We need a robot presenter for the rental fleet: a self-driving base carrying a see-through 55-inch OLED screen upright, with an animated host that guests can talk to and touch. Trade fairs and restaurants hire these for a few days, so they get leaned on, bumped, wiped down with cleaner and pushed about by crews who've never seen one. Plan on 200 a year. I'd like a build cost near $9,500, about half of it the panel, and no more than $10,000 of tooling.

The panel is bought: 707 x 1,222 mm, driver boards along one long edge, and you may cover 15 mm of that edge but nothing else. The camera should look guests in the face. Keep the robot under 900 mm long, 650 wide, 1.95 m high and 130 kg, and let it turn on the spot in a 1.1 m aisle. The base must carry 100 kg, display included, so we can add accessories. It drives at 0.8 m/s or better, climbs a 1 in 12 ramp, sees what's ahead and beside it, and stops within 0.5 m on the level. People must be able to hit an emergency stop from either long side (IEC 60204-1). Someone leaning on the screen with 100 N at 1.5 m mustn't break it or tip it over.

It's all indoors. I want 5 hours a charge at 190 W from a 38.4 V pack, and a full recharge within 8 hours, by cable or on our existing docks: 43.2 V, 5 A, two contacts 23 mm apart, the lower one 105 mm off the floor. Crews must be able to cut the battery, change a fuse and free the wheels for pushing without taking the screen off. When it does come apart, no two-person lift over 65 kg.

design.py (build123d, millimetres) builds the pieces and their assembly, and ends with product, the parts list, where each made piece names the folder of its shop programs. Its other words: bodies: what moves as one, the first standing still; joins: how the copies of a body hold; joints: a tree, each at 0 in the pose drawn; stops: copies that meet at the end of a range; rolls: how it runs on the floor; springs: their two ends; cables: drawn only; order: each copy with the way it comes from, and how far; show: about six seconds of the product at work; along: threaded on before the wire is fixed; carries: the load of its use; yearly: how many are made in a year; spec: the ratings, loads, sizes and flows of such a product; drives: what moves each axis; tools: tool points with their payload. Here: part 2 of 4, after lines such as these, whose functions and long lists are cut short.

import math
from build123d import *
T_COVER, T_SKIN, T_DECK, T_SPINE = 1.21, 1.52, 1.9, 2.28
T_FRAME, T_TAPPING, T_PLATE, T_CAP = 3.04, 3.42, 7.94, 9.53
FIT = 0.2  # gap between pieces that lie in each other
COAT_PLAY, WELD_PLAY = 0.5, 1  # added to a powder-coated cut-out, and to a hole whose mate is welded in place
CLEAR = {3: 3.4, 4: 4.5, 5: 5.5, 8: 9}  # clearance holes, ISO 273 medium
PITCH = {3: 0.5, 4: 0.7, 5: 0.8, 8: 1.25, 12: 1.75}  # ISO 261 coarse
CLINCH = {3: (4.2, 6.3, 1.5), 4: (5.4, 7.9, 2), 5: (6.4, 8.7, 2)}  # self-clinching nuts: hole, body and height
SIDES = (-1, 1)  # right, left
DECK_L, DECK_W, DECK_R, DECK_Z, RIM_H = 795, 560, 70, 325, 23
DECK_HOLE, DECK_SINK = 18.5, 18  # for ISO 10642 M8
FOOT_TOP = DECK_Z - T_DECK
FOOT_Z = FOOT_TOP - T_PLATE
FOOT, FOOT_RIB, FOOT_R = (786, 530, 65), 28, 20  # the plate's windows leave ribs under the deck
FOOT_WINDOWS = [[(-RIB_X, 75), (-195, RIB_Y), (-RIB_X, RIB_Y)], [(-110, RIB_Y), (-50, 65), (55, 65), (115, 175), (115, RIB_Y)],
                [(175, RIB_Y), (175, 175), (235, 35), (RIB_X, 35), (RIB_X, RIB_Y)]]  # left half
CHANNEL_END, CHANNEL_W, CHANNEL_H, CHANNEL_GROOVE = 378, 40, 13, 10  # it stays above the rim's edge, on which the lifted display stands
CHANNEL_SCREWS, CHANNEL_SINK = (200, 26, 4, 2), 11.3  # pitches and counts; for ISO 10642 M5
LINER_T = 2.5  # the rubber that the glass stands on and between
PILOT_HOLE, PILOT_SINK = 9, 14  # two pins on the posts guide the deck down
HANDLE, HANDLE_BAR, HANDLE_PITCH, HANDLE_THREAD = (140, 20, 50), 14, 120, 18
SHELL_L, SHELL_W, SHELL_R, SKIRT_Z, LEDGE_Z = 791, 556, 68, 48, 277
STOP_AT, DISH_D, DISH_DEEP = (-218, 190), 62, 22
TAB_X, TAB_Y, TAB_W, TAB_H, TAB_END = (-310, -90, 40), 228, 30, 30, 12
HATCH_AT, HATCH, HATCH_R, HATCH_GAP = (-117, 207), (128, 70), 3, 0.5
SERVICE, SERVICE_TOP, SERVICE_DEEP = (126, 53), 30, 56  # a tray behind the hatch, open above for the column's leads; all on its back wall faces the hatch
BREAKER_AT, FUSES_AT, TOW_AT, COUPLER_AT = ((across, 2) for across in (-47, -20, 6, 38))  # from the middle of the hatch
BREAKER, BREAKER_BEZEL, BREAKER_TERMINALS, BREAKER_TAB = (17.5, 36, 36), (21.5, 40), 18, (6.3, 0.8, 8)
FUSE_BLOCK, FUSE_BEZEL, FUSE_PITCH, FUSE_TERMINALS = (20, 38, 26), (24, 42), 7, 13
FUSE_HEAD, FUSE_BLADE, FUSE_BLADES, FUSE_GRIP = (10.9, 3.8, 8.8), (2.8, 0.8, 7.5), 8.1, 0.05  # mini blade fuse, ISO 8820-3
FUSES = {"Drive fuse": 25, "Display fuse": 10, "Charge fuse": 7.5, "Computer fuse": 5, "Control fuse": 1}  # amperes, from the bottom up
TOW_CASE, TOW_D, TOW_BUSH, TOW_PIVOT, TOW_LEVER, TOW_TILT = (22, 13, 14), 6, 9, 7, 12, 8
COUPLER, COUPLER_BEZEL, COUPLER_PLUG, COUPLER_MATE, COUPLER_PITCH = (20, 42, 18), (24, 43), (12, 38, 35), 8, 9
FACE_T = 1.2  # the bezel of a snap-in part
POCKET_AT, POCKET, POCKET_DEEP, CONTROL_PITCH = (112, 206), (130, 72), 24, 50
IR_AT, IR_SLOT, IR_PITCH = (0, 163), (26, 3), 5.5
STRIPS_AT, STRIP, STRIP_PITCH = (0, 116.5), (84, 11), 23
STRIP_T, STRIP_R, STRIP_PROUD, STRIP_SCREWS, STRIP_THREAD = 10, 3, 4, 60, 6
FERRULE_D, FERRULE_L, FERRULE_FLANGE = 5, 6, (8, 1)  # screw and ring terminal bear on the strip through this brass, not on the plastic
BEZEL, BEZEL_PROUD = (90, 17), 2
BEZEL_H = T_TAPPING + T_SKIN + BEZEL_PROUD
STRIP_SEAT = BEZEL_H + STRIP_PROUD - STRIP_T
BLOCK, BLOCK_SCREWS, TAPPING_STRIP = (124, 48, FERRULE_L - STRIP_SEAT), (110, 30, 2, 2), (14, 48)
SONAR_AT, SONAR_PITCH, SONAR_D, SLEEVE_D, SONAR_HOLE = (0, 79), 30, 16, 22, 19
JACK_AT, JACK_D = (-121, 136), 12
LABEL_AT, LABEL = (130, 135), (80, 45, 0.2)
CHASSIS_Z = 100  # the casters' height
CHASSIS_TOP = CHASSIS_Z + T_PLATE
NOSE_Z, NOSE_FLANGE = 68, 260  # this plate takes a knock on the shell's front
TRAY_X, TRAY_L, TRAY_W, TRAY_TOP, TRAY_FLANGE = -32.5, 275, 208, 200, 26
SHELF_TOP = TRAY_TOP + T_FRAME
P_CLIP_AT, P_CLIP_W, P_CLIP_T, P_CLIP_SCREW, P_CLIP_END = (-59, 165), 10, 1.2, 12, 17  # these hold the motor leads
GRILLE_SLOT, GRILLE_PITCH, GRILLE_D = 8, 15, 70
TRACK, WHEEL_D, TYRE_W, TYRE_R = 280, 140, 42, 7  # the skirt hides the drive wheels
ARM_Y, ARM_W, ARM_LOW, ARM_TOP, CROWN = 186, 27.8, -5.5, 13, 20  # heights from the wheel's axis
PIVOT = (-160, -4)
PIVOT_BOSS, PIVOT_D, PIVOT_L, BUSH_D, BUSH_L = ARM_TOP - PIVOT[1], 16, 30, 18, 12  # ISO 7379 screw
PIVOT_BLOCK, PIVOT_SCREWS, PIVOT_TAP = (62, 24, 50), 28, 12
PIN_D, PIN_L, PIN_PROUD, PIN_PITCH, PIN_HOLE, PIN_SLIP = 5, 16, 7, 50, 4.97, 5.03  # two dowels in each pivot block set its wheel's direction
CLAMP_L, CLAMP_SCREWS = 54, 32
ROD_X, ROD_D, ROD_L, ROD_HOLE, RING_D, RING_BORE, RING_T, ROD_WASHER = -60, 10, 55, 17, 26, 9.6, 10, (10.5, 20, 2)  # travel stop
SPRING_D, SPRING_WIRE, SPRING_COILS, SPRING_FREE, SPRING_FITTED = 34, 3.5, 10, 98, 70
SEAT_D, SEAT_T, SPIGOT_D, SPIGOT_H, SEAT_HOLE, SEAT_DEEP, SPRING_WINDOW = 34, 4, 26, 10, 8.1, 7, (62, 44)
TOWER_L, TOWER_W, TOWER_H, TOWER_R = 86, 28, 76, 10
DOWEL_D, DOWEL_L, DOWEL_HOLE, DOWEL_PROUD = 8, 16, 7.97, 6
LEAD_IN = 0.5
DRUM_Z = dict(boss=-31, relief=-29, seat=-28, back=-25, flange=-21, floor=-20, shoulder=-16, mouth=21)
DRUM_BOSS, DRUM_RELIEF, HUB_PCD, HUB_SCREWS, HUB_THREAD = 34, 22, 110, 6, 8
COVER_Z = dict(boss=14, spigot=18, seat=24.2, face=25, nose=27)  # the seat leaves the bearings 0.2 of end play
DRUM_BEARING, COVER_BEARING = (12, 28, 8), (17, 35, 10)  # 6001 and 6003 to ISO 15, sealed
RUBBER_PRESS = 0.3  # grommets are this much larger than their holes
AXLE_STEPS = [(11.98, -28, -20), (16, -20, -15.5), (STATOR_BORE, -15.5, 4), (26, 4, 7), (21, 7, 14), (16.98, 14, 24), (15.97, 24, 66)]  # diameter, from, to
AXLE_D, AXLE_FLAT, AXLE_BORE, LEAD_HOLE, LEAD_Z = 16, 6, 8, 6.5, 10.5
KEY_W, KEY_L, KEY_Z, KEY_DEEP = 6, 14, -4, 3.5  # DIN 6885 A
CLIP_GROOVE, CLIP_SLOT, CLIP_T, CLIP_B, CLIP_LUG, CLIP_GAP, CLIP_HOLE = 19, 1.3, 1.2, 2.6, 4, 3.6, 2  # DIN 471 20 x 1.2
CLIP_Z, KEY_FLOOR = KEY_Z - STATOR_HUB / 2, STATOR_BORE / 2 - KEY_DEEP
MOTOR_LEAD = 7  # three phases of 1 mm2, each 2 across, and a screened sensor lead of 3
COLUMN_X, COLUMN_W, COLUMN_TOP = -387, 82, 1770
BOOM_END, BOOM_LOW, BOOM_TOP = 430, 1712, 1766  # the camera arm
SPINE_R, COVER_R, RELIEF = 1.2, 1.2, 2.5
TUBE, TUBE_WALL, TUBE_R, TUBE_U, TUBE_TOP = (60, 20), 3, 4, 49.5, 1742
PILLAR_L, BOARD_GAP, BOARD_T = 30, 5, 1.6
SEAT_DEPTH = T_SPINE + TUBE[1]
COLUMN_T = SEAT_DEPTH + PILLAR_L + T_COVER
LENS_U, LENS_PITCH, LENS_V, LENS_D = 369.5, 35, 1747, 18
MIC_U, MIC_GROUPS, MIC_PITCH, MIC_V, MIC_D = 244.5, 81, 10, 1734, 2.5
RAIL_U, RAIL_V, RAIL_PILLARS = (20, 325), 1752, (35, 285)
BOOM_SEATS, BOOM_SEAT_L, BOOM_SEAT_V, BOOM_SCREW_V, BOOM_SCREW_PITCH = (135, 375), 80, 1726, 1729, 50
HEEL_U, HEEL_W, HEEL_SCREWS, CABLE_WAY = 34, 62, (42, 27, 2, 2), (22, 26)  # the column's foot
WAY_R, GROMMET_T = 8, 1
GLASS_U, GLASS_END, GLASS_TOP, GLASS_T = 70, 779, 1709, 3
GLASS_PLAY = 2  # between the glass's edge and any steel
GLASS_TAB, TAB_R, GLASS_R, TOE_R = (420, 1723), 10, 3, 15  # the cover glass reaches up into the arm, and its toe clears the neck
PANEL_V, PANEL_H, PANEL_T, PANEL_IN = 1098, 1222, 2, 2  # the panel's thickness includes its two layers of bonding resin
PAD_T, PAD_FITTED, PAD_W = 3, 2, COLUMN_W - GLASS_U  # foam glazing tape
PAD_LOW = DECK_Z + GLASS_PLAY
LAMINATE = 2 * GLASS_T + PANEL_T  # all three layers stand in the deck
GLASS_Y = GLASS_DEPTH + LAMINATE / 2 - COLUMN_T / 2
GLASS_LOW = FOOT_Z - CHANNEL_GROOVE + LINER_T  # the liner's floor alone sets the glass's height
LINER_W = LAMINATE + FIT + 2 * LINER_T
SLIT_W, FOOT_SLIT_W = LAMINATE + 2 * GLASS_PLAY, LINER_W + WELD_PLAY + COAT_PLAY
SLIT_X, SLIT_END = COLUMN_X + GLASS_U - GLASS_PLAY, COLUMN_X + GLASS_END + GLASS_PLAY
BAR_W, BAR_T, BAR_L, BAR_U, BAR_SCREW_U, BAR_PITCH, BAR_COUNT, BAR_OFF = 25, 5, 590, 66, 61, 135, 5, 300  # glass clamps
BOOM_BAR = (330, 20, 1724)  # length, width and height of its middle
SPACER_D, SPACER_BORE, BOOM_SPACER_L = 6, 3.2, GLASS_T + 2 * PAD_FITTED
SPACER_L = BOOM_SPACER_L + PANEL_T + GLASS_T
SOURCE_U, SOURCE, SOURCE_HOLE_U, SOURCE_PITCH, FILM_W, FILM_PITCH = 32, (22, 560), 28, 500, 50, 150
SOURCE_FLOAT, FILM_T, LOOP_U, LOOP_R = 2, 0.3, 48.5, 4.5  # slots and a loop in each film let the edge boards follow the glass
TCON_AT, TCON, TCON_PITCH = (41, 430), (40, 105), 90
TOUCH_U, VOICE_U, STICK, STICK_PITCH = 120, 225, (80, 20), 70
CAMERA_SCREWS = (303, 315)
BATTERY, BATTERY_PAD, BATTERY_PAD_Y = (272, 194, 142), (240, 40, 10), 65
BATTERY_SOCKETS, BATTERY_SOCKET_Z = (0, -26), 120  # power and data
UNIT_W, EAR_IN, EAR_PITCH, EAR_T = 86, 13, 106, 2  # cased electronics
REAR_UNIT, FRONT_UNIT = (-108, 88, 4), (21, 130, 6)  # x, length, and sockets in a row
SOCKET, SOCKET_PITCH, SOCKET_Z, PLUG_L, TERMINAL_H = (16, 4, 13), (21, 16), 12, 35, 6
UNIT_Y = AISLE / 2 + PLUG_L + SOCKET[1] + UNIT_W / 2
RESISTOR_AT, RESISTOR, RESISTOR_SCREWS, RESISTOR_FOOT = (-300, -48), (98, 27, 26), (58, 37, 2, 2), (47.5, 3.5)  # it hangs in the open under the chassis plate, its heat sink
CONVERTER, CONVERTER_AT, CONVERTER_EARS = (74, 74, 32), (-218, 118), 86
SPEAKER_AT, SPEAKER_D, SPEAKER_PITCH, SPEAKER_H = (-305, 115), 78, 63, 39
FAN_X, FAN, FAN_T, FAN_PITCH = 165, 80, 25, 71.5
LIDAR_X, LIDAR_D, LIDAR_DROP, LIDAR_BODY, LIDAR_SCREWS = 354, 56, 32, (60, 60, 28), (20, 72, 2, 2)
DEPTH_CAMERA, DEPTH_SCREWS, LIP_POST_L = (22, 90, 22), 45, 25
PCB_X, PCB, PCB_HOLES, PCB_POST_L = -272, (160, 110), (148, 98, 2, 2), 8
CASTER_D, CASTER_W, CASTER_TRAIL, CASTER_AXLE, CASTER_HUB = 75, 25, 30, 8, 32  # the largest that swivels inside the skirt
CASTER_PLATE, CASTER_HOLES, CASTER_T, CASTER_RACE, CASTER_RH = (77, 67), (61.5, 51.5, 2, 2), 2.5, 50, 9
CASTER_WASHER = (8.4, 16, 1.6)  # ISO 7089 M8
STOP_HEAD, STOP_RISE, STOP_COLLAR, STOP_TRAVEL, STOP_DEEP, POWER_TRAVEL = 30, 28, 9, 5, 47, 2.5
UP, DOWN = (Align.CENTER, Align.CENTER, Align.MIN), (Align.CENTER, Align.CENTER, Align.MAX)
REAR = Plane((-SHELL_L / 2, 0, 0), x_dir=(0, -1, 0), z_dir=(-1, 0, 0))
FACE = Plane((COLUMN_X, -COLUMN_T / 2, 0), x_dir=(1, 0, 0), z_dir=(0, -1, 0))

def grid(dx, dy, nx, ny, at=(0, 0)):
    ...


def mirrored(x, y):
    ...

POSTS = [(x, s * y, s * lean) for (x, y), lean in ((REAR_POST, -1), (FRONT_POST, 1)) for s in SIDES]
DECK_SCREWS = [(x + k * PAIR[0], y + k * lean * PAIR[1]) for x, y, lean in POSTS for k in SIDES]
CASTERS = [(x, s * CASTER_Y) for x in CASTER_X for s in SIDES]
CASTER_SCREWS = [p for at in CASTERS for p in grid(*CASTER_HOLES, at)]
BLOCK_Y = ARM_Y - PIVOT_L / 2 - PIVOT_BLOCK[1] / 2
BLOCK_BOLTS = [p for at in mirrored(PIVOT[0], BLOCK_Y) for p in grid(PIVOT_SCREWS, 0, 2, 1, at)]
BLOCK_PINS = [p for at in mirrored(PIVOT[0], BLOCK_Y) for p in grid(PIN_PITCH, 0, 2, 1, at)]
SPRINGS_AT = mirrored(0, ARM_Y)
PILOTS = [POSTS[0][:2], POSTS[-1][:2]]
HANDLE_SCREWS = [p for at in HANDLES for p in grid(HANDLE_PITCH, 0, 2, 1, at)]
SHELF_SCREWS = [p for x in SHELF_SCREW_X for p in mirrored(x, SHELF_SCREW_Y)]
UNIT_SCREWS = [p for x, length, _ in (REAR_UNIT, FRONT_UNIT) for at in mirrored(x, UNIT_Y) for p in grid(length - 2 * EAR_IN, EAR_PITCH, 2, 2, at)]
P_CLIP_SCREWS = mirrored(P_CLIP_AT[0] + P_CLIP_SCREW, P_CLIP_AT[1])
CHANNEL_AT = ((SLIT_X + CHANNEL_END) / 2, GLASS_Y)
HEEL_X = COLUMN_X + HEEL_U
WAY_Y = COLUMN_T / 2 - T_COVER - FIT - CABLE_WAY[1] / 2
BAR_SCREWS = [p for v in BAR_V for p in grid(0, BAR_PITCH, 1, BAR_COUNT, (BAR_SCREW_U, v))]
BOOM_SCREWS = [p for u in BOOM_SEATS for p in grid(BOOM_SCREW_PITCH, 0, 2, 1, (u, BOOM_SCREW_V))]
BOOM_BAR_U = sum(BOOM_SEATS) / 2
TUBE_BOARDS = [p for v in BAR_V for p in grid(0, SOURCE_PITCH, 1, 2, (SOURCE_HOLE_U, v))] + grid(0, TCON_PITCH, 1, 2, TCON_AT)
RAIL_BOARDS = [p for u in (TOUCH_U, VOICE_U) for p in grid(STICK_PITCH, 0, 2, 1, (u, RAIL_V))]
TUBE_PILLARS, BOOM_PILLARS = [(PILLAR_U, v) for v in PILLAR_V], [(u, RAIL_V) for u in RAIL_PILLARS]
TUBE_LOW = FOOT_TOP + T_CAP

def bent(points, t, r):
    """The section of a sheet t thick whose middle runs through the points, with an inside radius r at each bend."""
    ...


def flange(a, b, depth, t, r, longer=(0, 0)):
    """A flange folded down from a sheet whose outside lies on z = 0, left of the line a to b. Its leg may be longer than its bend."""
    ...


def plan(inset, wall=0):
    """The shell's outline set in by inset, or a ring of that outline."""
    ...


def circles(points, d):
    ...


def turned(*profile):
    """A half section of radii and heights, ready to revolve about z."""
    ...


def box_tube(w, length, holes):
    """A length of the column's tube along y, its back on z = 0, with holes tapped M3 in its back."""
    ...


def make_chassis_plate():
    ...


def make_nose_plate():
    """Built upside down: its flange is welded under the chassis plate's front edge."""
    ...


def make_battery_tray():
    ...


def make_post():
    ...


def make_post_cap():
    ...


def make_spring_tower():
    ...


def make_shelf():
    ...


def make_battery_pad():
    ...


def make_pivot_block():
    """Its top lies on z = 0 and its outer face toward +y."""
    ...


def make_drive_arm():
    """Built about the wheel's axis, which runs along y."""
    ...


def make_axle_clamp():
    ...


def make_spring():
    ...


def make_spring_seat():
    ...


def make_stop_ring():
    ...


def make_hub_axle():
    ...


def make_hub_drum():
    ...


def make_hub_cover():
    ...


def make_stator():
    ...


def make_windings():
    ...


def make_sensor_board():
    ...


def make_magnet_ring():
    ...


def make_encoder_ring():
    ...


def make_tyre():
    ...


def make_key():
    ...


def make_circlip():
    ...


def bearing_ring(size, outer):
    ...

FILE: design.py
def make_contact_block():
    """The face that lies on the tapping strips is z = 0."""
    with BuildPart() as block:
        with BuildSketch():
            RectangleRounded(*BLOCK[:2], 4)
        extrude(amount=-BLOCK[2])
        with BuildSketch():
            with GridLocations(0, STRIP_PITCH, 1, 2):
                SlotOverall(*BEZEL)
        extrude(amount=BEZEL_H)
        with BuildSketch(Plane.XY.offset(STRIP_SEAT)):
            with GridLocations(0, STRIP_PITCH, 1, 2):
                SlotOverall(*[s + FIT for s in STRIP])
        extrude(amount=BEZEL_H, mode=Mode.SUBTRACT)
        with Locations(*grid(*BLOCK_SCREWS)):
            Hole(CLEAR[3] / 2)
        with GridLocations(STRIP_SCREWS, STRIP_PITCH, 2, 2):
            Hole((FERRULE_D + FIT) / 2)
    return block.part


def make_charging_strip():
    with BuildPart() as strip:
        with BuildSketch():
            SlotOverall(*STRIP)
        extrude(amount=STRIP_T)
        fillet(strip.edges().group_by(Axis.Z)[-1], STRIP_R)
        extrude(circles(grid(STRIP_SCREWS, 0, 2, 1), 3), amount=STRIP_THREAD, mode=Mode.SUBTRACT)
    return strip.part


def make_shell_tab():
    """Its screw hole is the origin, and its leg stands toward +y."""
    y = SHELL_W / 2 - T_SKIN - TAB_Y - T_FRAME / 2
    with BuildPart() as tab:
        with BuildSketch(Plane.YZ):
            add(bent([(-TAB_END, T_FRAME / 2), (y, T_FRAME / 2), (y, TAB_H)], T_FRAME, T_FRAME))
        extrude(amount=TAB_W / 2, both=True)
        Hole((CLEAR[5] + WELD_PLAY) / 2)
    return tab.part


# ---- Deck
def deck_opening():
    """The way through the deck for the column and the glass."""
    with BuildSketch() as opening:
        with Locations((COLUMN_X + COLUMN_W / 2, 0)):
            Rectangle(COLUMN_W + WELD_PLAY + COAT_PLAY, COLUMN_T + WELD_PLAY + COAT_PLAY)
        with Locations((SLIT_X, GLASS_Y)):
            Rectangle(SLIT_END - SLIT_X, SLIT_W, align=(Align.MIN, Align.CENTER))
    return opening.sketch


def make_deck():
    with BuildPart() as deck:
        with BuildSketch():
            RectangleRounded(DECK_L, DECK_W, DECK_R)
            add(deck_opening(), mode=Mode.SUBTRACT)
            add(circles(DECK_SCREWS, DECK_HOLE), mode=Mode.SUBTRACT)
            add(circles(HANDLE_SCREWS, CLEAR[8] + WELD_PLAY), mode=Mode.SUBTRACT)
        extrude(amount=-T_DECK)
    return deck.part


def make_deck_seal():
    """Sealant fills the deck's opening flush: along the glass, round the column, and inside it up to the grommet's body. It also stops the liner's rear end."""
    rear, front, face = COLUMN_X + T_SPINE / 2, COLUMN_X + COLUMN_W - T_SPINE / 2, (T_SPINE - COLUMN_T) / 2
    with BuildPart() as seal:
        with BuildSketch():
            add(deck_opening())
            add(bent([(rear, COLUMN_T / 2), (rear, face), (front, face), (front, SEAT_DEPTH - COLUMN_T / 2)], T_SPINE, SPINE_R), mode=Mode.SUBTRACT)
            with Locations((HEEL_X, 0)):
                add(heel_outline(), mode=Mode.SUBTRACT)
            with Locations((HEEL_X, WAY_Y)):
                RectangleRounded(*[s + RUBBER_PRESS for s in CABLE_WAY], WAY_R + RUBBER_PRESS / 2, mode=Mode.SUBTRACT)
            with Locations((COLUMN_X + GLASS_U, GLASS_Y - LAMINATE / 2)):
                Rectangle(GLASS_END - GLASS_U, GLASS_T, align=Align.MIN, mode=Mode.SUBTRACT)
                Rectangle(GLASS_END - PANEL_IN - GLASS_U, LAMINATE, align=Align.MIN, mode=Mode.SUBTRACT)
        extrude(amount=T_DECK)
        with Locations((SLIT_X, GLASS_Y)):
            Box(GLASS_PLAY, LAMINATE + FIT, FOOT_TOP - GLASS_LOW, align=(Align.MIN, Align.CENTER, Align.MAX))
    return seal.part


def make_deck_rim():
    with BuildPart() as rim:
        extrude(plan((SHELL_L - DECK_L) / 2, T_DECK), amount=T_DECK - RIM_H)
    return rim.part


def make_foot_plate():
    with BuildPart() as plate:
        with BuildSketch():
            RectangleRounded(*FOOT)
            with BuildSketch(mode=Mode.SUBTRACT) as windows:
                for corners in FOOT_WINDOWS:
                    for s in SIDES:
                        Polygon(*[(x, s * y) for x, y in corners[::s]], align=None)
                fillet(windows.vertices(), FOOT_R)
            with Locations((SLIT_X, GLASS_Y)):
                Rectangle(DECK_L, FOOT_SLIT_W, align=(Align.MIN, Align.CENTER), mode=Mode.SUBTRACT)  # the glass channel ties its two sides
            with Locations((HEEL_X, WAY_Y)):
                RectangleRounded(*CABLE_WAY, WAY_R, mode=Mode.SUBTRACT)
            add(circles(grid(*HEEL_SCREWS, (HEEL_X, 0)), CLEAR[8]), mode=Mode.SUBTRACT)
            add(circles(HANDLE_SCREWS, CLEAR[8]), mode=Mode.SUBTRACT)
            add(circles(grid(*CHANNEL_SCREWS, CHANNEL_AT), 5), mode=Mode.SUBTRACT)
        extrude(amount=-T_PLATE)
        with Locations(*DECK_SCREWS):
            CounterSinkHole(CLEAR[8] / 2, DECK_SINK / 2, counter_sink_angle=90)
        with Locations(*[Location((x, y, -T_PLATE), (180, 0, 0)) for x, y in PILOTS]):
            CounterSinkHole(PILOT_HOLE / 2, PILOT_SINK / 2, counter_sink_angle=90)
    return plate.part


def make_handle():
    """It stands on z = 0, and its feet are tapped from below."""
    length, w, high = HANDLE
    with BuildPart() as handle:
        with BuildSketch(Plane.XZ) as side:
            Rectangle(length, high, align=(Align.CENTER, Align.MIN))
            Rectangle(2 * HANDLE_PITCH - length, high - HANDLE_BAR, align=(Align.CENTER, Align.MIN), mode=Mode.SUBTRACT)
            fillet(side.vertices().group_by(Axis.Y)[1], 6)
            fillet(side.vertices().group_by(Axis.Y)[-1], 12)
        extrude(amount=w / 2, both=True)
        fillet([e for e in handle.edges() if abs(e.center().Y) > w / 2 - FIT and e.center().Z > FIT], 3)
        extrude(circles(grid(HANDLE_PITCH, 0, 2, 1), 8), amount=HANDLE_THREAD, mode=Mode.SUBTRACT)
    return handle.part


def make_harness_grommet():
    with BuildPart() as grommet:
        for out, length in ((RUBBER_PRESS / 2, T_PLATE + T_CAP), (2 * GROMMET_T, -2 * GROMMET_T)):
            with BuildSketch():
                RectangleRounded(*[s + 2 * out for s in CABLE_WAY], WAY_R + out)
                RectangleRounded(*[s - 2 * GROMMET_T for s in CABLE_WAY], WAY_R - GROMMET_T, mode=Mode.SUBTRACT)
            extrude(amount=length)
    return grommet.part


def make_glass_channel():
    with BuildPart() as channel:
        Box(CHANNEL_END - SLIT_X, CHANNEL_W, CHANNEL_H, align=DOWN)
        Box(DECK_L, LINER_W, CHANNEL_GROOVE, align=DOWN, mode=Mode.SUBTRACT)
        with Locations(*[Location((x, y, -CHANNEL_H), (180, 0, 0)) for x, y in grid(*CHANNEL_SCREWS)]):
            CounterSinkHole(CLEAR[5] / 2, CHANNEL_SINK / 2, counter_sink_angle=90)
    return channel.part


def make_glass_liner():
    high = FOOT_TOP - FIT - GLASS_LOW
    with BuildPart() as liner:
        with BuildSketch(Plane.YZ) as section:
            with Locations((0, -LINER_T)):
                Rectangle(LINER_W, high + LINER_T, align=(Align.CENTER, Align.MIN))
            Rectangle(LAMINATE + FIT, high, align=(Align.CENTER, Align.MIN), mode=Mode.SUBTRACT)
            chamfer(section.vertices().group_by(Axis.Y)[-1], 2 * LEAD_IN)
        extrude(amount=CHANNEL_END - SLIT_X)
    return liner.part


# ---- Column: x is u, y is v, and the screen side looks toward +z
def make_spine():
    r, t = SPINE_R, T_SPINE
    o = r + t
    lip_from = COLUMN_W + SEAT_DEPTH + RELIEF
    with BuildPart() as spine:
        with BuildSketch():
            Polygon((o, FOOT_TOP), (COLUMN_W - o, FOOT_TOP), (COLUMN_W - o, BOOM_LOW), (lip_from - RELIEF, BOOM_LOW), (lip_from - RELIEF, BOOM_LOW + o),
                    (BOOM_END - o, BOOM_LOW + o), (BOOM_END - o, BOOM_TOP - o), (COLUMN_W, BOOM_TOP - o), (COLUMN_W, COLUMN_TOP - o), (o, COLUMN_TOP - o), align=None)
        extrude(amount=-t)
        add(flange((COLUMN_W - o, FOOT_TOP), (COLUMN_W - o, BOOM_LOW - RELIEF), SEAT_DEPTH, t, r))
        add(flange((lip_from, BOOM_LOW + o), (BOOM_END - o, BOOM_LOW + o), SEAT_DEPTH, t, r, (0, r - FIT)))
        add(flange((BOOM_END - o, BOOM_LOW + o), (BOOM_END - o, BOOM_TOP - o), COLUMN_T, t, r, (o, o)))
        add(flange((BOOM_END - o, BOOM_TOP - o), (COLUMN_W + RELIEF, BOOM_TOP - o), COLUMN_T, t, r, (r - FIT, 0)))
        add(flange((COLUMN_W, COLUMN_TOP - o), (o, COLUMN_TOP - o), COLUMN_T, t, r, (0, r - FIT)))
        add(flange((o, COLUMN_TOP - o), (o, FOOT_TOP), COLUMN_T, t, r, (o, 0)))
        extrude(circles(grid(LENS_PITCH, 0, 2, 1, (LENS_U, LENS_V)), LENS_D), amount=-t, mode=Mode.SUBTRACT)
        extrude(circles([p for at in grid(MIC_GROUPS, 0, 2, 1, (MIC_U, MIC_V)) for p in grid(MIC_PITCH, 0, 4, 1, at)], MIC_D), amount=-t, mode=Mode.SUBTRACT)
    return spine.part


def make_back_cover():
    """Seen from behind: x is u, y is -v."""
    r, t, edge, low = COVER_R, T_COVER, T_SPINE + 2 * FIT, DECK_Z + 2 * FIT
    o, deep, boom_deep = r + t, PILLAR_L + t - SPACER_L, PILLAR_L + t - BOOM_SPACER_L
    lip_from = COLUMN_W + deep + RELIEF
    outline = [(edge, low), (COLUMN_W - o, low), (COLUMN_W - o, BOOM_LOW), (lip_from - RELIEF, BOOM_LOW), (lip_from - RELIEF, BOOM_LOW + o),
               (BOOM_END - edge, BOOM_LOW + o), (BOOM_END - edge, BOOM_TOP - edge), (COLUMN_W, BOOM_TOP - edge), (COLUMN_W, COLUMN_TOP - edge), (edge, COLUMN_TOP - edge)]
    with BuildPart() as cover:
        with BuildSketch():
            Polygon(*[(u, -v) for u, v in outline[::-1]], align=None)
            add(circles([(u, -v) for u, v in TUBE_PILLARS + BOOM_PILLARS], 3 + WELD_PLAY), mode=Mode.SUBTRACT)
        extrude(amount=-t)
        add(flange((COLUMN_W - o, RELIEF - BOOM_LOW), (COLUMN_W - o, -low), deep, t, r))
        add(flange((BOOM_END - edge, -BOOM_LOW - o), (lip_from, -BOOM_LOW - o), boom_deep, t, r))
    return cover.part


def heel_outline():
    y0, y1 = T_SPINE - COLUMN_T / 2, WAY_Y + CABLE_WAY[1] / 2
    with BuildSketch() as outline:
        with Locations((0, (y0 + y1) / 2)):
            RectangleRounded(HEEL_W, y1 - y0, 3)
        with Locations((0, y1)):
            RectangleRounded(CABLE_WAY[0], 2 * CABLE_WAY[1], WAY_R, mode=Mode.SUBTRACT)
    return outline.sketch


def make_column_foot():
    with BuildPart() as foot:
        with BuildSketch():
            add(heel_outline())
            add(circles(grid(*HEEL_SCREWS), 8), mode=Mode.SUBTRACT)
        extrude(amount=T_CAP)
    return foot.part


TUBE_V = (TUBE_LOW + TUBE_TOP) / 2
RAIL_MID = sum(RAIL_U) / 2
TUBE_TAPS = [(u - TUBE_U, TUBE_V - v) for u, v in BAR_SCREWS + TUBE_BOARDS + TUBE_PILLARS]
RAIL_TAPS = [(0, RAIL_MID - u) for u in [p[0] for p in RAIL_BOARDS + BOOM_PILLARS] + list(CAMERA_SCREWS)]
SEAT_TAPS = grid(0, BOOM_SCREW_PITCH, 1, 2, (BOOM_SEAT_V - BOOM_SCREW_V, 0))
BAR_HOLES = grid(0, BAR_PITCH, 1, BAR_COUNT, (BAR_SCREW_U - BAR_U, 0))
BOOM_BAR_HOLES = [(BOOM_BAR[2] - v, BOOM_BAR_U - u) for u, v in BOOM_SCREWS]


def make_column_tube():
    return box_tube(TUBE[0], TUBE_TOP - TUBE_LOW, TUBE_TAPS)


def make_board_rail():
    return box_tube(TUBE[1], RAIL_U[1] - RAIL_U[0], RAIL_TAPS)


def make_glass_seat():
    return box_tube(TUBE[1], BOOM_SEAT_L, SEAT_TAPS)


def clamp_bar(w, length, holes):
    with BuildPart() as bar:
        Box(w, length, BAR_T, align=UP)
        with Locations(*holes):
            Hole((3 + WELD_PLAY) / 2)
    return bar.part


def make_column_clamp():
    return clamp_bar(BAR_W, BAR_L, BAR_HOLES)


def make_arm_clamp():
    return clamp_bar(BOOM_BAR[1], BOOM_BAR[0], BOOM_BAR_HOLES)


def glass_pad(length):
    with BuildPart() as pad:
        Box(PAD_W, length, PAD_T, align=UP)
    return pad.part


def make_column_pad():
    return glass_pad(GLASS_TOP - PAD_LOW)


def make_arm_pad():
    return glass_pad(GLASS_TAB[0] - COLUMN_W)


# ---- Display: bought to size
def make_cover_glass():
    with BuildPart() as glass:
        with BuildSketch() as outline:
            Polygon((GLASS_U, GLASS_LOW), (GLASS_END, GLASS_LOW), (GLASS_END, GLASS_TOP), (GLASS_TAB[0], GLASS_TOP), GLASS_TAB, (GLASS_U, GLASS_TAB[1]), align=None)
            corners = outline.vertices().sort_by_distance((GLASS_END, GLASS_LOW, 0))
            root = corners.sort_by_distance((GLASS_TAB[0], GLASS_TOP, 0))[0]
            for corner in corners:
                fillet(outline.vertices().sort_by_distance(corner)[0], TOE_R if corner is corners[0] else TAB_R if corner is root else GLASS_R)
        extrude(amount=-GLASS_T)
    return glass.part


def pane(t, low, top):
    """A layer behind the cover glass; one that reaches into the deck has the same rounded toe."""
    with BuildPart() as sheet:
        with BuildSketch() as outline:
            with Locations((GLASS_U, low)):
                Rectangle(GLASS_END - PANEL_IN - GLASS_U, top - low, align=Align.MIN)
            if low < DECK_Z:
                fillet(outline.vertices().sort_by_distance((GLASS_END, low, 0))[0], TOE_R)
        extrude(amount=-t)
    return sheet.part


def make_source_board():
    """An edge board with its four driver films, which reach to the panel's edge."""
    reach, loop, film_z = GLASS_U - SOURCE_U, LOOP_U - SOURCE_U, PAD_FITTED + GLASS_T - BOARD_GAP + 0.5
    with BuildPart() as board:
        with BuildSketch():
            Rectangle(*SOURCE)
            with Locations(*grid(0, SOURCE_PITCH, 1, 2, (SOURCE_HOLE_U - SOURCE_U, 0))):
                SlotCenterToCenter(2 * SOURCE_FLOAT, CLEAR[3], rotation=90, mode=Mode.SUBTRACT)
        extrude(amount=BOARD_T)
        with BuildSketch(*[Plane.XZ.offset(v) for _, v in grid(0, FILM_PITCH, 1, 4)]):
            with Locations((0, film_z)):
                Rectangle(reach, FILM_T, align=Align.MIN)
            with Locations((loop, film_z)):
                Circle(LOOP_R)
                Circle(LOOP_R - FILM_T, mode=Mode.SUBTRACT)
                Rectangle(2 * LOOP_R, LOOP_R, align=(Align.CENTER, Align.MAX), mode=Mode.SUBTRACT)
        extrude(amount=FILM_W / 2, both=True)
        with Locations((0, SOURCE[1] / 2 - 10, BOARD_T)):
            Box(16, 6, 3, align=UP)  # flat-cable socket
    return board.part


def small_board(size, pitch, sockets):
    with BuildPart() as board:
        Box(*size, BOARD_T, align=UP)
        with Locations((0, 0, BOARD_T)):
            Box(12, 12, 1.5, align=UP)  # its chip
            with Locations(*sockets):
                Box(10, 10, 5, align=UP)
        with Locations(*pitch):
            Hole(CLEAR[3] / 2)
    return board.part


def make_timing_board():
    return small_board(TCON, grid(0, TCON_PITCH, 1, 2), grid(24, TCON[1] - 10, 2, 2))


def make_stick_board():
    return small_board(STICK, grid(STICK_PITCH, 0, 2, 1), grid(STICK[0] / 2, 0, 2, 1))


def make_microphone_array():
    with BuildPart() as array:
        Box(MIC_GROUPS + 5 * MIC_PITCH, 11, 3, align=UP)  # board and foam seal
        with Locations((0, 0, 3)):
            Box(8, 6, 3, align=UP)
            with Locations(*[p for at in grid(MIC_GROUPS, 0, 2, 1) for p in grid(MIC_PITCH, 0, 4, 1, at)]):
                Box(4, 3, 1.2, align=UP)
    return array.part


def make_dual_camera():
    """Its bracket lies on the rail at z = 0, and its lenses look toward -z."""
    with BuildPart() as camera:
        with Locations((0, 0, -2)):
            Box(LENS_PITCH + 30, 20, TUBE[1] - 3, align=DOWN)
        with Locations(*grid(LENS_PITCH, 0, 2, 1)):
            Cylinder(LENS_D / 2 - FIT, SEAT_DEPTH - FIT, align=DOWN)
        with Locations((LENS_PITCH / 2 + 15, LENS_V - RAIL_V)):
            Box(LENS_U + LENS_PITCH / 2 + 21 - CAMERA_SCREWS[0], 12, 2, align=(Align.MAX, Align.CENTER, Align.MIN))
        with Locations(*[(u - LENS_U, LENS_V - RAIL_V) for u in CAMERA_SCREWS]):
            Hole(CLEAR[3] / 2)
    return camera.part


# ---- Electrics
def make_power_board():
    with BuildPart() as board:
        with BuildSketch():
            Rectangle(*PCB)
            add(circles(grid(*PCB_HOLES), 3.2), mode=Mode.SUBTRACT)
        extrude(amount=BOARD_T)
    return board.part


def make_battery():
    with BuildPart() as battery:
        Box(*BATTERY, align=UP)
        fillet(battery.edges(), 6)
        with Locations(*[(-BATTERY[0] / 2, y, BATTERY_SOCKET_Z) for y in BATTERY_SOCKETS]):
            Box(4, 18, 10)
    return battery.part


def cased_unit(size, h, rows, terminals=()):
    """A finned case with two ears, and rows of sockets on its -y side."""
    _, length, sockets = size
    with BuildPart() as unit:
        Box(length, UNIT_W, h, align=UP)
        fillet(unit.edges().filter_by(Axis.Z), 4)
        with Locations((0, 0, h)):
            with GridLocations(0, 9, 1, 8):
                Box(length, 5, 5, align=DOWN, mode=Mode.SUBTRACT)
        Box(length - EAR_IN, EAR_PITCH + 10, EAR_T, align=UP)
        with GridLocations(length - 2 * EAR_IN, EAR_PITCH, 2, 2):
            Hole(CLEAR[3] / 2)
        with Locations(*[(x, -(UNIT_W + SOCKET[1]) / 2, SOCKET_Z + j * SOCKET_PITCH[1]) for x, _ in grid(SOCKET_PITCH[0], 0, sockets, 1) for j in range(rows)]):
            Box(*SOCKET)
        for x, y in terminals:
            with Locations((x, y, h)):
                Box(30, 14, 2 * TERMINAL_H)
    return unit.part


MOTOR_TERMINALS, DRIVER_H, COMPUTER_H = grid(0, 60, 1, 2), 30, 42
CONVERTER_TERMINALS = grid(32, 0, 2, 1)


def make_brake_resistor():
    """A ribbed aluminium case on a foot; both its leads leave the +x end."""
    with BuildPart() as resistor:
        Box(*RESISTOR, align=UP)
        with Locations((0, 0, RESISTOR[2])):
            with GridLocations(0, 5, 1, 4):
                Box(RESISTOR[0], 2, 3, align=DOWN, mode=Mode.SUBTRACT)
        Box(RESISTOR[0], *RESISTOR_FOOT, align=UP)
        with GridLocations(*RESISTOR_SCREWS):
            Hole(CLEAR[4] / 2)
    return resistor.part


def make_breaker():
    with BuildPart() as breaker:
        add(snap_in(BREAKER_BEZEL, BREAKER))
        with Locations(Location((0, 0, FACE_T), (12, 0, 0))):
            Box(12, 22, 6)  # rocker
        with Locations(*[(*at, -BREAKER[2]) for at in grid(0, BREAKER_TERMINALS, 1, 2)]):
            Box(*BREAKER_TAB, align=DOWN)  # quick-connect tabs, IEC 61210
    return breaker.part


FUSE_WAYS = grid(0, FUSE_PITCH, 1, len(FUSES))


def make_fuse_block():
    with BuildPart() as block:
        add(snap_in(FUSE_BEZEL, FUSE_BLOCK))
        with Locations(*[(x, y, FACE_T) for at in FUSE_WAYS for x, y in grid(FUSE_BLADES, 0, 2, 1, at)]):
            Box(FUSE_BLADE[0] + FIT, FUSE_BLADE[1] - FUSE_GRIP, FUSE_BLADE[2] + 1, align=DOWN, mode=Mode.SUBTRACT)  # a spring clip for each blade
    return block.part


def make_fuse():
    with BuildPart() as fuse:
        Box(*FUSE_HEAD, align=UP)
        with Locations(*grid(FUSE_BLADES, 0, 2, 1)):
            Box(*FUSE_BLADE, align=DOWN)
    return fuse.part


def make_tow_switch():
    """Its case lies against the back of the panel at z = 0."""
    with BuildPart() as switch:
        Box(*TOW_CASE, align=DOWN)
        Cylinder(TOW_D / 2, TOW_BUSH, align=UP)
        with Locations((0, 0, TOW_BUSH)):
            Hole(2.2, 4.4)
    return switch.part


def make_tow_lever():
    with BuildPart() as lever:
        with Locations(Location((0, 0, TOW_PIVOT), (-TOW_TILT, 0, 0))):
            Sphere(2.15)
            Cone(1, 1.25, TOW_LEVER, align=UP)
    return lever.part


def make_converter():
    with BuildPart() as converter:
        Box(*CONVERTER, align=UP)
        with Locations((0, 0, CONVERTER[2])):
            with GridLocations(0, 10, 1, 7):
                Box(CONVERTER[0], 5, 6, align=DOWN, mode=Mode.SUBTRACT)
            with Locations(*CONVERTER_TERMINALS):
                Box(14, 26, 2 * TERMINAL_H)
        Box(20, CONVERTER_EARS + 12, EAR_T, align=UP)
        with Locations(*grid(0, CONVERTER_EARS, 1, 2)):
            Hole(CLEAR[4] / 2)
    return converter.part


def make_speaker():
    """Its gasket lies on z = 0, and it sounds toward -z."""
    with BuildPart() as speaker:
        with BuildSketch():
            RectangleRounded(SPEAKER_D, SPEAKER_D, 8)
            Circle(GRILLE_D / 2, mode=Mode.SUBTRACT)
            add(circles(grid(SPEAKER_PITCH, SPEAKER_PITCH, 2, 2), CLEAR[3]), mode=Mode.SUBTRACT)
        extrude(amount=5)
        revolve(turned((GRILLE_D / 2, 4), (GRILLE_D / 2 + 2, 4), (27, 25), (25, 25), (25, SPEAKER_H), (0, SPEAKER_H), (0, 16), (10, 20)), Axis.Z)
    return speaker.part


def make_fan_frame():
    with BuildPart() as frame:
        with BuildSketch(Plane.XY, Plane.XY.offset(FAN_T - 4)):
            RectangleRounded(FAN, FAN, 4)
        extrude(amount=4)
        Cylinder(FAN / 2 - 0.2, FAN_T, align=UP)
        with Locations(*grid(FAN_PITCH, FAN_PITCH, 2, 2)):
            Cylinder(3.5, FAN_T, align=UP)
            Hole(4.3 / 2)
        Hole(FAN / 2 - 1.8)
        with Locations((0, 0, FAN_T)):
            Cylinder(17.5, 3, align=DOWN)
            with PolarLocations(0, 2, angular_range=180):
                Box(FAN - 2, 4, 3, align=DOWN)
    return frame.part


def make_fan_rotor():
    with BuildPart() as rotor:
        with Locations((0, 0, 11.5)):
            Cylinder(17.5, 21)
            with PolarLocations(26, 7):
                Box(20, 20, 1.2, rotation=(45, 0, 0))
    return rotor.part


def make_lidar():
    with BuildPart() as lidar:
        Cylinder(LIDAR_D / 2, LIDAR_DROP + T_SKIN, align=DOWN)
        fillet(lidar.edges().group_by(Axis.Z)[0], 4)
        Box(*LIDAR_BODY, align=UP)
        fillet(lidar.edges().filter_by(Axis.Z).filter_by_position(Axis.Z, 0, LIDAR_BODY[2]), 6)
        Box(LIDAR_SCREWS[0] + 12, LIDAR_SCREWS[1] + 10, EAR_T, align=UP)
        with Locations(*grid(*LIDAR_SCREWS)):
            Hole(CLEAR[3] / 2)
    return lidar.part


def make_depth_camera():
    with BuildPart() as camera:
        Box(*DEPTH_CAMERA, align=UP)
        fillet(camera.edges().filter_by(Axis.X), 6)
        with BuildSketch(Plane.YZ.offset(DEPTH_CAMERA[0] / 2)):
            add(circles(grid(25, 0, 3, 1, (0, DEPTH_CAMERA[2] / 2)), 10))
        extrude(amount=-1, mode=Mode.SUBTRACT)
        extrude(circles(mirrored(0, DEPTH_SCREWS / 2), 4), amount=8, mode=Mode.SUBTRACT)
    return camera.part

def snap_in(bezel, body):
    """A bezel on the panel at z = 0, a body behind it, and a barb on a spring arm at each side."""
    with BuildPart() as unit:
        Box(*bezel, FACE_T, align=UP)
        Box(*body, align=DOWN)
        with BuildSketch(Plane.XZ):
            for s in SIDES:
                Polygon(*[(s * (body[0] / 2 + x), -T_SKIN - z) for x, z in ((0, FIT), (0, 4), (0.8, FIT))][::s], align=None)
        extrude(amount=2.5, both=True)
        with Locations((0, 0, -0.5)):
            with GridLocations(body[0] - 3, 0, 2, 1):
                Box(1, body[1], body[2] - 3, align=DOWN, mode=Mode.SUBTRACT)
    return unit.part


def make_lift_label():
    with BuildPart() as label:
        Box(*LABEL, align=UP)
    return label.part


def make_dock_receiver():
    with BuildPart() as receiver:
        Box(IR_SLOT[0] + 14, 3 * IR_PITCH + 2, 8, align=DOWN)
    return receiver.part


def make_sonar():
    with BuildPart() as sonar:
        with Locations((0, 0, 1)):
            Cylinder(SONAR_D / 2, 18, align=DOWN)
        chamfer(sonar.edges().filter_by(GeomType.CIRCLE), LEAD_IN)
    return sonar.part


def make_sonar_sleeve():
    with BuildPart() as sleeve:
        revolve(turned((SONAR_D / 2, 1.5), (SONAR_D / 2, -9), (SONAR_HOLE / 2 - 0.5, -9), (SONAR_HOLE / 2 + 0.7, -T_SKIN), (SONAR_HOLE / 2, -T_SKIN),
                       (SONAR_HOLE / 2, 0), (SLEEVE_D / 2, 0), (SLEEVE_D / 2 - 1, 1.5)), Axis.Z)
    return sleeve.part


def panel_part(head, high, thread, deep, edge=1):
    """A round head on the panel at z = 0, with a threaded barrel behind it."""
    with BuildPart() as part:
        Cylinder(head / 2, high, align=UP)
        fillet(part.edges().group_by(Axis.Z)[-1], edge)
        Cylinder(thread / 2, deep, align=DOWN)
    return part.part


def make_service_jack():
    with BuildPart() as jack:
        add(panel_part(JACK_D, 2, 8, 14))
        with Locations((0, 0, 2)):
            Hole(3.6 / 2, 12)
    return jack.part


def make_charging_socket():
    with BuildPart() as socket:
        add(panel_part(28, 13, 20, 16, 2))
        with Locations((0, 0, 13)):
            Hole(17 / 2, 11)
        Cylinder(15 / 2, 12, align=UP)
        with Locations((0, 0, 12)):
            with PolarLocations(4.5, 3):
                Hole(2.5 / 2, 9)  # the live contacts lie sunk in the insert
    return socket.part


def make_column_socket():
    with BuildPart() as socket:
        add(snap_in(COUPLER_BEZEL, COUPLER))
        with Locations((0, 0, -COUPLER_MATE)):
            Box(*[s + FIT for s in COUPLER_PLUG], align=UP, mode=Mode.SUBTRACT)
    return socket.part


def make_column_plug():
    """It pulls out toward +z, and its leads leave the side of its hood toward +y."""
    with BuildPart() as plug:
        Box(*COUPLER_PLUG, align=UP)
        fillet(plug.edges().filter_by(Axis.Z), 2)
    return plug.part


def make_power_switch():
    with BuildPart() as switch:
        add(panel_part(22, 2, 19, 16))
        Cylinder(8.5, 30, align=DOWN)
        with Locations((0, 0, 2)):
            Hole(14.7 / 2, 2.5 + POWER_TRAVEL)
    return switch.part


def make_power_button():
    with BuildPart() as button:
        with Locations((0, 0, -0.5)):
            Cylinder(14.5 / 2, 2.8, align=UP)
        fillet(button.edges().group_by(Axis.Z)[-1], 0.3)
    return button.part


def make_stop_body():
    with BuildPart() as body:
        add(panel_part(STOP_HEAD - 0.5, STOP_COLLAR, 22, 13))
        with Locations((0, 0, STOP_COLLAR)):
            Hole(9.15, 1 + STOP_TRAVEL)
    return body.part


def make_stop_head():
    with BuildPart() as head:
        with Locations((0, 0, STOP_RISE)):
            Cylinder(STOP_HEAD / 2, STOP_RISE - STOP_COLLAR - STOP_TRAVEL, align=DOWN)
        fillet(head.edges().group_by(Axis.Z)[-1], 6)
        with Locations((0, 0, STOP_COLLAR - 1)):
            Cylinder(9, 2 * STOP_TRAVEL, align=UP)
    return head.part


def make_stop_contacts():
    with BuildPart() as contacts:
        with Locations((0, 0, -13)):
            Box(STOP_HEAD, STOP_HEAD, 6, align=DOWN)
            with GridLocations(10, 0, 2, 1):
                Box(9.7, 38, STOP_DEEP - 13, align=DOWN)
    return contacts.part


# ---- Casters: the wheel trails toward -x
def make_caster_plate():
    crown = CASTER_T + CASTER_RH + CASTER_T
    with BuildPart() as plate:
        Box(*CASTER_PLATE, CASTER_T, align=DOWN)
        fillet(plate.edges().filter_by(Axis.Z), 6)
        with Locations(*grid(*CASTER_HOLES)):
            Hole(8.2 / 2)
        with Locations((0, 0, -CASTER_T)):
            Cone(0.46 * CASTER_RACE, 0.36 * CASTER_RACE, 0.5 * CASTER_RH, align=DOWN)  # upper ball race
        Cylinder(CASTER_AXLE / 2 + 1, crown + 0.2, align=DOWN)  # king pin
        with Locations((0, 0, -crown - 0.2)):
            Cone(0.6 * CASTER_AXLE, 0.9 * CASTER_AXLE, 2.4, align=DOWN)
    return plate.part


def make_caster_fork():
    top, axle = -CASTER_T - CASTER_RH, CASTER_D / 2 - CHASSIS_Z
    with BuildPart() as fork:
        with BuildSketch(Plane.YZ):
            with Locations((0, top - CHASSIS_Z)):
                RectangleRounded(CASTER_HUB + 2 * CASTER_T, 2 * CHASSIS_Z, 2.5 * CASTER_T)
                RectangleRounded(CASTER_HUB, 2 * CHASSIS_Z - 2 * CASTER_T, 1.5 * CASTER_T, mode=Mode.SUBTRACT)
        extrude(amount=2 * CASTER_D, both=True)
        with BuildSketch(Plane.XZ):
            with Locations((-CASTER_TRAIL, axle)):
                Circle(1.3 * CASTER_AXLE)
            with Locations((0, top - CASTER_RH / 2)):
                Rectangle(CASTER_RACE, CASTER_RH)
            make_hull()
        extrude(amount=CASTER_D, both=True, mode=Mode.INTERSECT)
        with Locations((0, 0, top)):
            Cone(CASTER_RACE / 2, 0.46 * CASTER_RACE, 0.5 * CASTER_RH, align=UP)  # lower ball race
            Cylinder(CASTER_AXLE / 2 + 1.1, 3 * CASTER_RH, mode=Mode.SUBTRACT)
        with Locations(Location((-CASTER_TRAIL, 0, axle), (90, 0, 0))):
            Cylinder(CASTER_AXLE / 2, CASTER_HUB + 2 * CASTER_T)
            with Locations(*[(0, 0, s * (CASTER_HUB / 2 + CASTER_T + 1)) for s in SIDES]):
                Cylinder(0.8 * CASTER_AXLE, 2)  # riveted ends of the axle
    return fork.part


def make_caster_wheel():
    with BuildPart() as wheel:
        with Locations(Location((-CASTER_TRAIL, 0, CASTER_D / 2 - CHASSIS_Z), (90, 0, 0))):
            Cylinder(CASTER_D / 2, CASTER_W)
            fillet(wheel.edges().filter_by(GeomType.CIRCLE), 4)
            with Locations(*[(0, 0, s * CASTER_W / 2) for s in SIDES]):
                Cylinder(0.33 * CASTER_D, 0.6 * CASTER_W, mode=Mode.SUBTRACT)
            Cylinder(0.9 * CASTER_AXLE + 2, CASTER_HUB - 0.4)
            Hole(CASTER_AXLE / 2 + 0.1)
    return wheel.part


# ---- Standard parts
KEY_AF = {3: 2.5, 4: 3, 5: 4, 8: 6}


def screw(kind, d, length):
    """ISO 4762 cap screw, ISO 7380 button screw, ISO 10642 countersunk screw or ISO 4026 set screw."""
    top = {"cap": d, "button": 0.55 * d}.get(kind, 0)
    with BuildPart() as part:
        Cylinder(d / 2, length, align=DOWN)
        chamfer(part.edges().group_by(Axis.Z)[0], 0.6 * PITCH[d])
        if kind == "cap":
            Cylinder({3: 5.5, 4: 7, 5: 8.5, 8: 13}[d] / 2, top, align=UP)
            chamfer(part.edges().group_by(Axis.Z)[-1], 0.08 * d)
        if kind == "button":
            Cylinder({3: 5.7, 4: 7.6, 5: 9.5, 8: 14}[d] / 2, top, align=UP)
            fillet(part.edges().group_by(Axis.Z)[-1], 0.46 * d)
        if kind == "sunk":
            Cone(d / 2, 1.12 * d, 0.62 * d, align=DOWN)
        with BuildSketch(Plane.XY.offset(top)):
            RegularPolygon((KEY_AF[d] if kind == "cap" else d / 2 if kind == "set" else {3: 2, 4: 2.5, 5: 3, 8: 5}[d]) / 2, 6, major_radius=False)
        extrude(amount=-0.4 * d, mode=Mode.SUBTRACT)
    return part.part


def shoulder_screw(d, length, thread, thread_l, head, head_h):
    """ISO 7379; the shoulder ends on z = 0."""
    with BuildPart() as part:
        Cylinder(thread / 2, thread_l, align=DOWN)
        Cylinder(d / 2 - 0.02, length, align=UP)
        with Locations((0, 0, length)):
            Cylinder(head / 2, head_h, align=UP)
        chamfer(part.edges().group_by(Axis.Z)[0] + part.edges().group_by(Axis.Z)[-1], 0.8)
        with BuildSketch(Plane.XY.offset(length + head_h)):
            RegularPolygon(d / 4, 6, major_radius=False)
        extrude(amount=-0.6 * head_h, mode=Mode.SUBTRACT)
    return part.part


def nut(d, af, h):
    with BuildPart() as part:
        with BuildSketch():
            RegularPolygon(af / 2, 6, major_radius=False)
            Circle(d / 2, mode=Mode.SUBTRACT)
        extrude(amount=h)
    return part.part


def standoff(d, af, length, stud, deep):
    with BuildPart() as part:
        with BuildSketch():
            RegularPolygon(af / 2, 6, major_radius=False)
        extrude(amount=length)
        Cylinder(d / 2, stud, align=DOWN)
        with Locations((0, 0, length)):
            Hole(d / 2, deep)
    return part.part


def sleeve(bore, d, length, flange_d=0, flange_t=0):
    """A spacer that ends on z = 0; with a flange above that, a bush or a clinch nut."""
    with BuildPart() as part:
        Cylinder(d / 2, length, align=DOWN)
        if flange_d:
            Cylinder(flange_d / 2, flange_t, align=UP)
        Hole(bore / 2)
    return part.part


def clinch_nut(d):
    hole, body, high = CLINCH[d]
    return sleeve(d, hole, 0.9, body, high)


def make_p_clip():
    """The lead runs along y above x = 0, and the screw stands toward +x."""
    r, bend = (MOTOR_LEAD + P_CLIP_T) / 2, 1 + P_CLIP_T / 2
    middle, upper = r + P_CLIP_T / 2, 1.5 * P_CLIP_T + FIT
    fall = math.degrees(math.asin((middle - upper - bend) / (r + bend)))
    x = (r + bend) * math.cos(math.radians(fall))
    with BuildPart() as clip:
        with BuildLine(Plane.XZ) as path:
            Line((P_CLIP_END, P_CLIP_T / 2), (0, P_CLIP_T / 2))
            CenterArc((0, middle), r, -90, -270 - fall)
            CenterArc((x, upper + bend), bend, 180 - fall, 90 + fall)
            Line((x, upper), (P_CLIP_END, upper))
        with BuildSketch(Plane((P_CLIP_END, 0, P_CLIP_T / 2), x_dir=(0, 1, 0), z_dir=(-1, 0, 0))):
            Rectangle(P_CLIP_W, P_CLIP_T)
        sweep(path=path.line)
        with Locations((P_CLIP_SCREW, 0)):
            Hole(4.4 / 2)
        fillet(clip.edges().filter_by(Axis.Z).group_by(Axis.X)[-1], 0.4 * P_CLIP_W)
    return clip.part


def washer(bore, d, t):
    with BuildPart() as part:
        Cylinder(d / 2, t, align=UP)
        Hole(bore / 2)
    return part.part


def dowel(d, length):
    with BuildPart() as part:
        Cylinder(d / 2, length, align=UP)
        chamfer(part.edges().filter_by(GeomType.CIRCLE), d / 10)
    return part.part


# ---- Places
FLIP = Rot(180, 0, 0)
AXLE_Z = WHEEL_D / 2
SPRING_Z = AXLE_Z + CROWN + SEAT_T
WALL_BACK = T_SKIN + T_TAPPING
POCKET_FLOOR = POCKET_DEEP
CONTROLS = grid(CONTROL_PITCH, 0, 2, 1, POCKET_AT)
PCB_Z = CHASSIS_TOP + PCB_POST_L
BOARD_DEPTH = SEAT_DEPTH + BOARD_GAP
FERRULES = grid(STRIP_SCREWS, STRIP_PITCH, 2, 2, STRIPS_AT)
PANEL_LOW, PAD_V = PANEL_V - PANEL_H / 2, (PAD_LOW + GLASS_TOP) / 2


def on(points, z, turn=Location()):
    return [Pos(x, y, z) * turn for x, y in points]


def rear(at, depth=0):
    """On the rear face, with z pointing out."""
    return REAR.location * Pos(*at, -depth)


def service(at, depth=0):
    """On the service panel, with z pointing to the hatch."""
    return rear(HATCH_AT, SERVICE_DEEP + depth) * Pos(*at)


def back(u, v, depth):
    """In the column, with z pointing to its back."""
    return FACE.location * Pos(u, v, -depth) * FLIP


def outward(s, x, y, z):
    """On side s, with z pointing out and x down."""
    return Plane((x, s * y, z), x_dir=(0, 0, -1), z_dir=(0, s, 0)).location


def facing(s):
    return Rot(0, 0, 90 - 90 * s)


HUBS = [outward(s, 0, TRACK / 2, AXLE_Z) for s in SIDES]
ARMS = [Pos(0, s * ARM_Y, AXLE_Z) for s in SIDES]
STOPS = [outward(s, STOP_AT[0], SHELL_W / 2 - DISH_DEEP, STOP_AT[1]) for s in SIDES]
CASTER_PLACES = on(CASTERS, CHASSIS_Z, Rot(0, 0, 180))
CORNERS = [(Pos(a * (SHELL_L / 2 - SHELL_R), b * (SHELL_W / 2 - SHELL_R), LEDGE_Z), Rot(90 - 90 * b, 90 - 90 * a, 0)) for a in SIDES for b in SIDES]
ACROSS = Rot(0, 0, 90)
FUSE_PLACES = [service(FUSES_AT, -FACE_T) * Pos(*way) for way in FUSE_WAYS]

if __name__ == "__main__":
    m3x5, m3x6, m3x8, m3x10 = (screw("button", 3, n) for n in (5, 6, 8, 10))
    m4x8, lock_nut = screw("button", 4, 8), nut(8, 13, 4)
    seat, ring, column_pad, arm_pad = make_spring_seat(), make_stop_ring(), make_column_pad(), make_arm_pad()
    converter, stick, fuse = make_converter(), make_stick_board(), make_fuse()

    def copies(piece, places):
        return [place * piece for place in places]

    assembly = Compound(children=[
        Pos(0, 0, CHASSIS_Z) * make_chassis_plate(),  # Chassis plate-1
        Pos(TRAY_X, 0, SKIRT_Z) * make_battery_tray(),  # Battery tray-1
        *copies(clinch_nut(5), on(SHELF_SCREWS, TRAY_TOP - T_FRAME, FLIP)),  # Tray nut
        Pos(0, 0, NOSE_Z) * FLIP * make_nose_plate(),  # Nose plate-1
        *copies(make_post(), [Pos(x, y, CHASSIS_TOP) for x, y, _ in POSTS]),  # Post
        *copies(make_post_cap(), [Pos(x, y, FOOT_Z - T_CAP / 2) * Rot(90 - 90 * lean, 0, 0) for x, y, lean in POSTS]),  # Post cap
        *copies(dowel(DOWEL_D, DOWEL_L), on(PILOTS, FOOT_Z - T_CAP)),  # Deck pilot
        *copies(make_spring_tower(), on(SPRINGS_AT, CHASSIS_TOP)),  # Spring tower
        *copies(make_caster_plate(), CASTER_PLACES),  # Caster plate
        *copies(make_caster_fork(), CASTER_PLACES),  # Caster fork
        *copies(make_caster_wheel(), CASTER_PLACES),  # Caster wheel
        *copies(washer(*CASTER_WASHER), on(CASTER_SCREWS, CHASSIS_Z - CASTER_T, FLIP)),  # Caster washer
        *copies(screw("button", 8, 12), on(CASTER_SCREWS, CHASSIS_Z - CASTER_T - CASTER_WASHER[2], FLIP)),  # Caster screw

        *copies(make_pivot_block(), [Pos(PIVOT[0], s * BLOCK_Y, CHASSIS_Z) * facing(s) for s in SIDES]),  # Pivot block
        *copies(dowel(PIN_D, PIN_L), on(BLOCK_PINS, CHASSIS_Z + PIN_PROUD - PIN_L)),  # Pivot block dowel
        *copies(screw("cap", 8, 60), on(BLOCK_BOLTS, CHASSIS_Z - PIVOT_BLOCK[2], FLIP)),  # Pivot block screw
        *copies(shoulder_screw(PIVOT_D, PIVOT_L, PIVOT_TAP, 18, 24, 10), [outward(s, PIVOT[0], ARM_Y - PIVOT_L / 2, AXLE_Z + PIVOT[1]) for s in SIDES]),  # Pivot screw
        *copies(make_drive_arm(), ARMS),  # Drive arm
        *copies(sleeve(PIVOT_D + 0.04, BUSH_D + 0.08, BUSH_L - 1, 24, 1), [a * outward(s, PIVOT[0], ARM_W / 2, PIVOT[1]) for a in ARMS for s in SIDES]),  # Pivot bush
        *copies(dowel(DOWEL_D, DOWEL_L), [a * Pos(0, 0, CROWN + DOWEL_PROUD - DOWEL_L) for a in ARMS]),  # Seat dowel
        *copies(make_axle_clamp(), [a * Pos(0, 0, -AXLE_FLAT) for a in ARMS]),  # Axle clamp
        *copies(screw("button", 8, 25), [a * p for a in ARMS for p in on(grid(CLAMP_SCREWS, 0, 2, 1), -AXLE_FLAT - T_CAP, FLIP)]),  # Axle clamp screw
        *copies(seat, on(SPRINGS_AT, SPRING_Z - SEAT_T)),  # Spring seat
        *copies(seat, on(SPRINGS_AT, SPRING_Z + SPRING_FITTED + SEAT_T, FLIP)),  # Spring seat
        *copies(make_spring(), on(SPRINGS_AT, SPRING_Z)),  # Spring
        *copies(screw("set", 8, 35), on(SPRINGS_AT, SPRING_Z + SPRING_FITTED + SEAT_T - SEAT_DEEP + 35)),  # Preload screw
        *copies(lock_nut, on(SPRINGS_AT, CHASSIS_TOP + TOWER_H)),  # Lock nut
        *copies(shoulder_screw(ROD_D, ROD_L, 8, 13, 16, 7), on(mirrored(ROD_X, ARM_Y), CHASSIS_Z, FLIP)),  # Stop rod
        *copies(lock_nut, on(mirrored(ROD_X, ARM_Y), CHASSIS_TOP)),  # Stop rod nut
        *copies(ring, on(mirrored(ROD_X, ARM_Y), CHASSIS_Z - RING_T)),  # Stop ring
        *copies(ring, on(mirrored(ROD_X, ARM_Y), CHASSIS_Z - ROD_L + ROD_WASHER[2])),  # Stop ring
        *copies(washer(*ROD_WASHER), on(mirrored(ROD_X, ARM_Y), CHASSIS_Z - ROD_L)),  # Stop rod washer

        *copies(make_hub_axle(), HUBS),  # Hub axle
        *copies(make_key(), [h * Pos(KEY_FLOOR, 0, KEY_Z) for h in HUBS]),  # Stator key
        *copies(make_stator(), HUBS),  # Stator
        *copies(make_circlip(), [h * Pos(0, 0, CLIP_Z - CLIP_T) for h in HUBS]),  # Stator circlip
        *copies(sleeve(MOTOR_LEAD, AXLE_BORE, 10, 12, 3), [h * Pos(0, 0, AXLE_STEPS[-1][2]) for h in HUBS]),  # Lead strain relief
        *copies(make_windings(), HUBS),  # Windings
        *copies(make_sensor_board(), HUBS),  # Sensor board
        *copies(bearing_ring(DRUM_BEARING, False), [h * Pos(0, 0, DRUM_Z["seat"]) for h in HUBS]),  # Drum bearing inner ring
        *copies(bearing_ring(DRUM_BEARING, True), [h * Pos(0, 0, DRUM_Z["seat"]) for h in HUBS]),  # Drum bearing outer ring
        *copies(bearing_ring(COVER_BEARING, False), [h * Pos(0, 0, COVER_Z["boss"]) for h in HUBS]),  # Cover bearing inner ring
        *copies(bearing_ring(COVER_BEARING, True), [h * Pos(0, 0, COVER_Z["boss"]) for h in HUBS]),  # Cover bearing outer ring
        *copies(make_hub_drum(), HUBS),  # Hub drum
        *copies(make_magnet_ring(), HUBS),  # Magnet ring
        *copies(make_tyre(), HUBS),  # Tyre
        *copies(make_hub_cover(), HUBS),  # Hub cover
        *copies(make_encoder_ring(), [h * Pos(0, 0, COVER_Z["spigot"]) for h in HUBS]),  # Encoder ring
        *copies(m3x10, [h * Pos(0, 0, COVER_Z["face"]) * p for h in HUBS for p in PolarLocations(HUB_PCD / 2, HUB_SCREWS)]),  # Hub screw

        Pos(TRAY_X, 0, SKIRT_Z + T_FRAME) * make_battery(),  # Battery-1
        *copies(make_battery_pad(), on(mirrored(TRAY_X, BATTERY_PAD_Y), SKIRT_Z + T_FRAME + BATTERY[2])),  # Battery pad
        Pos(TRAY_X, 0, TRAY_TOP) * make_shelf(),  # Shelf-1
        *copies(screw("button", 5, 8), on(SHELF_SCREWS, SHELF_TOP)),  # Shelf screw
        *copies(clinch_nut(4), on(P_CLIP_SCREWS, TRAY_TOP, FLIP)),  # Shelf nut
        *copies(make_p_clip(), on(mirrored(*P_CLIP_AT), SHELF_TOP)),  # Lead clip
        *copies(m4x8, on(P_CLIP_SCREWS, SHELF_TOP + 2 * P_CLIP_T + FIT)),  # Lead clip screw
        Pos(REAR_UNIT[0], UNIT_Y, SHELF_TOP) * cased_unit(REAR_UNIT, 26, 1),  # Display controller-1
        Pos(REAR_UNIT[0], -UNIT_Y, SHELF_TOP) * facing(-1) * cased_unit(REAR_UNIT, DRIVER_H, 1, MOTOR_TERMINALS),  # Motor driver-1
        Pos(FRONT_UNIT[0], UNIT_Y, SHELF_TOP) * cased_unit(FRONT_UNIT, COMPUTER_H, 2),  # Avatar host-1
        Pos(FRONT_UNIT[0], -UNIT_Y, SHELF_TOP) * facing(-1) * cased_unit(FRONT_UNIT, COMPUTER_H, 2),  # Base computer-1
        *copies(m3x5, on(UNIT_SCREWS, SHELF_TOP + EAR_T)),  # Unit screw
        Pos(*CONVERTER_AT, CHASSIS_TOP) * converter,  # Display converter-1
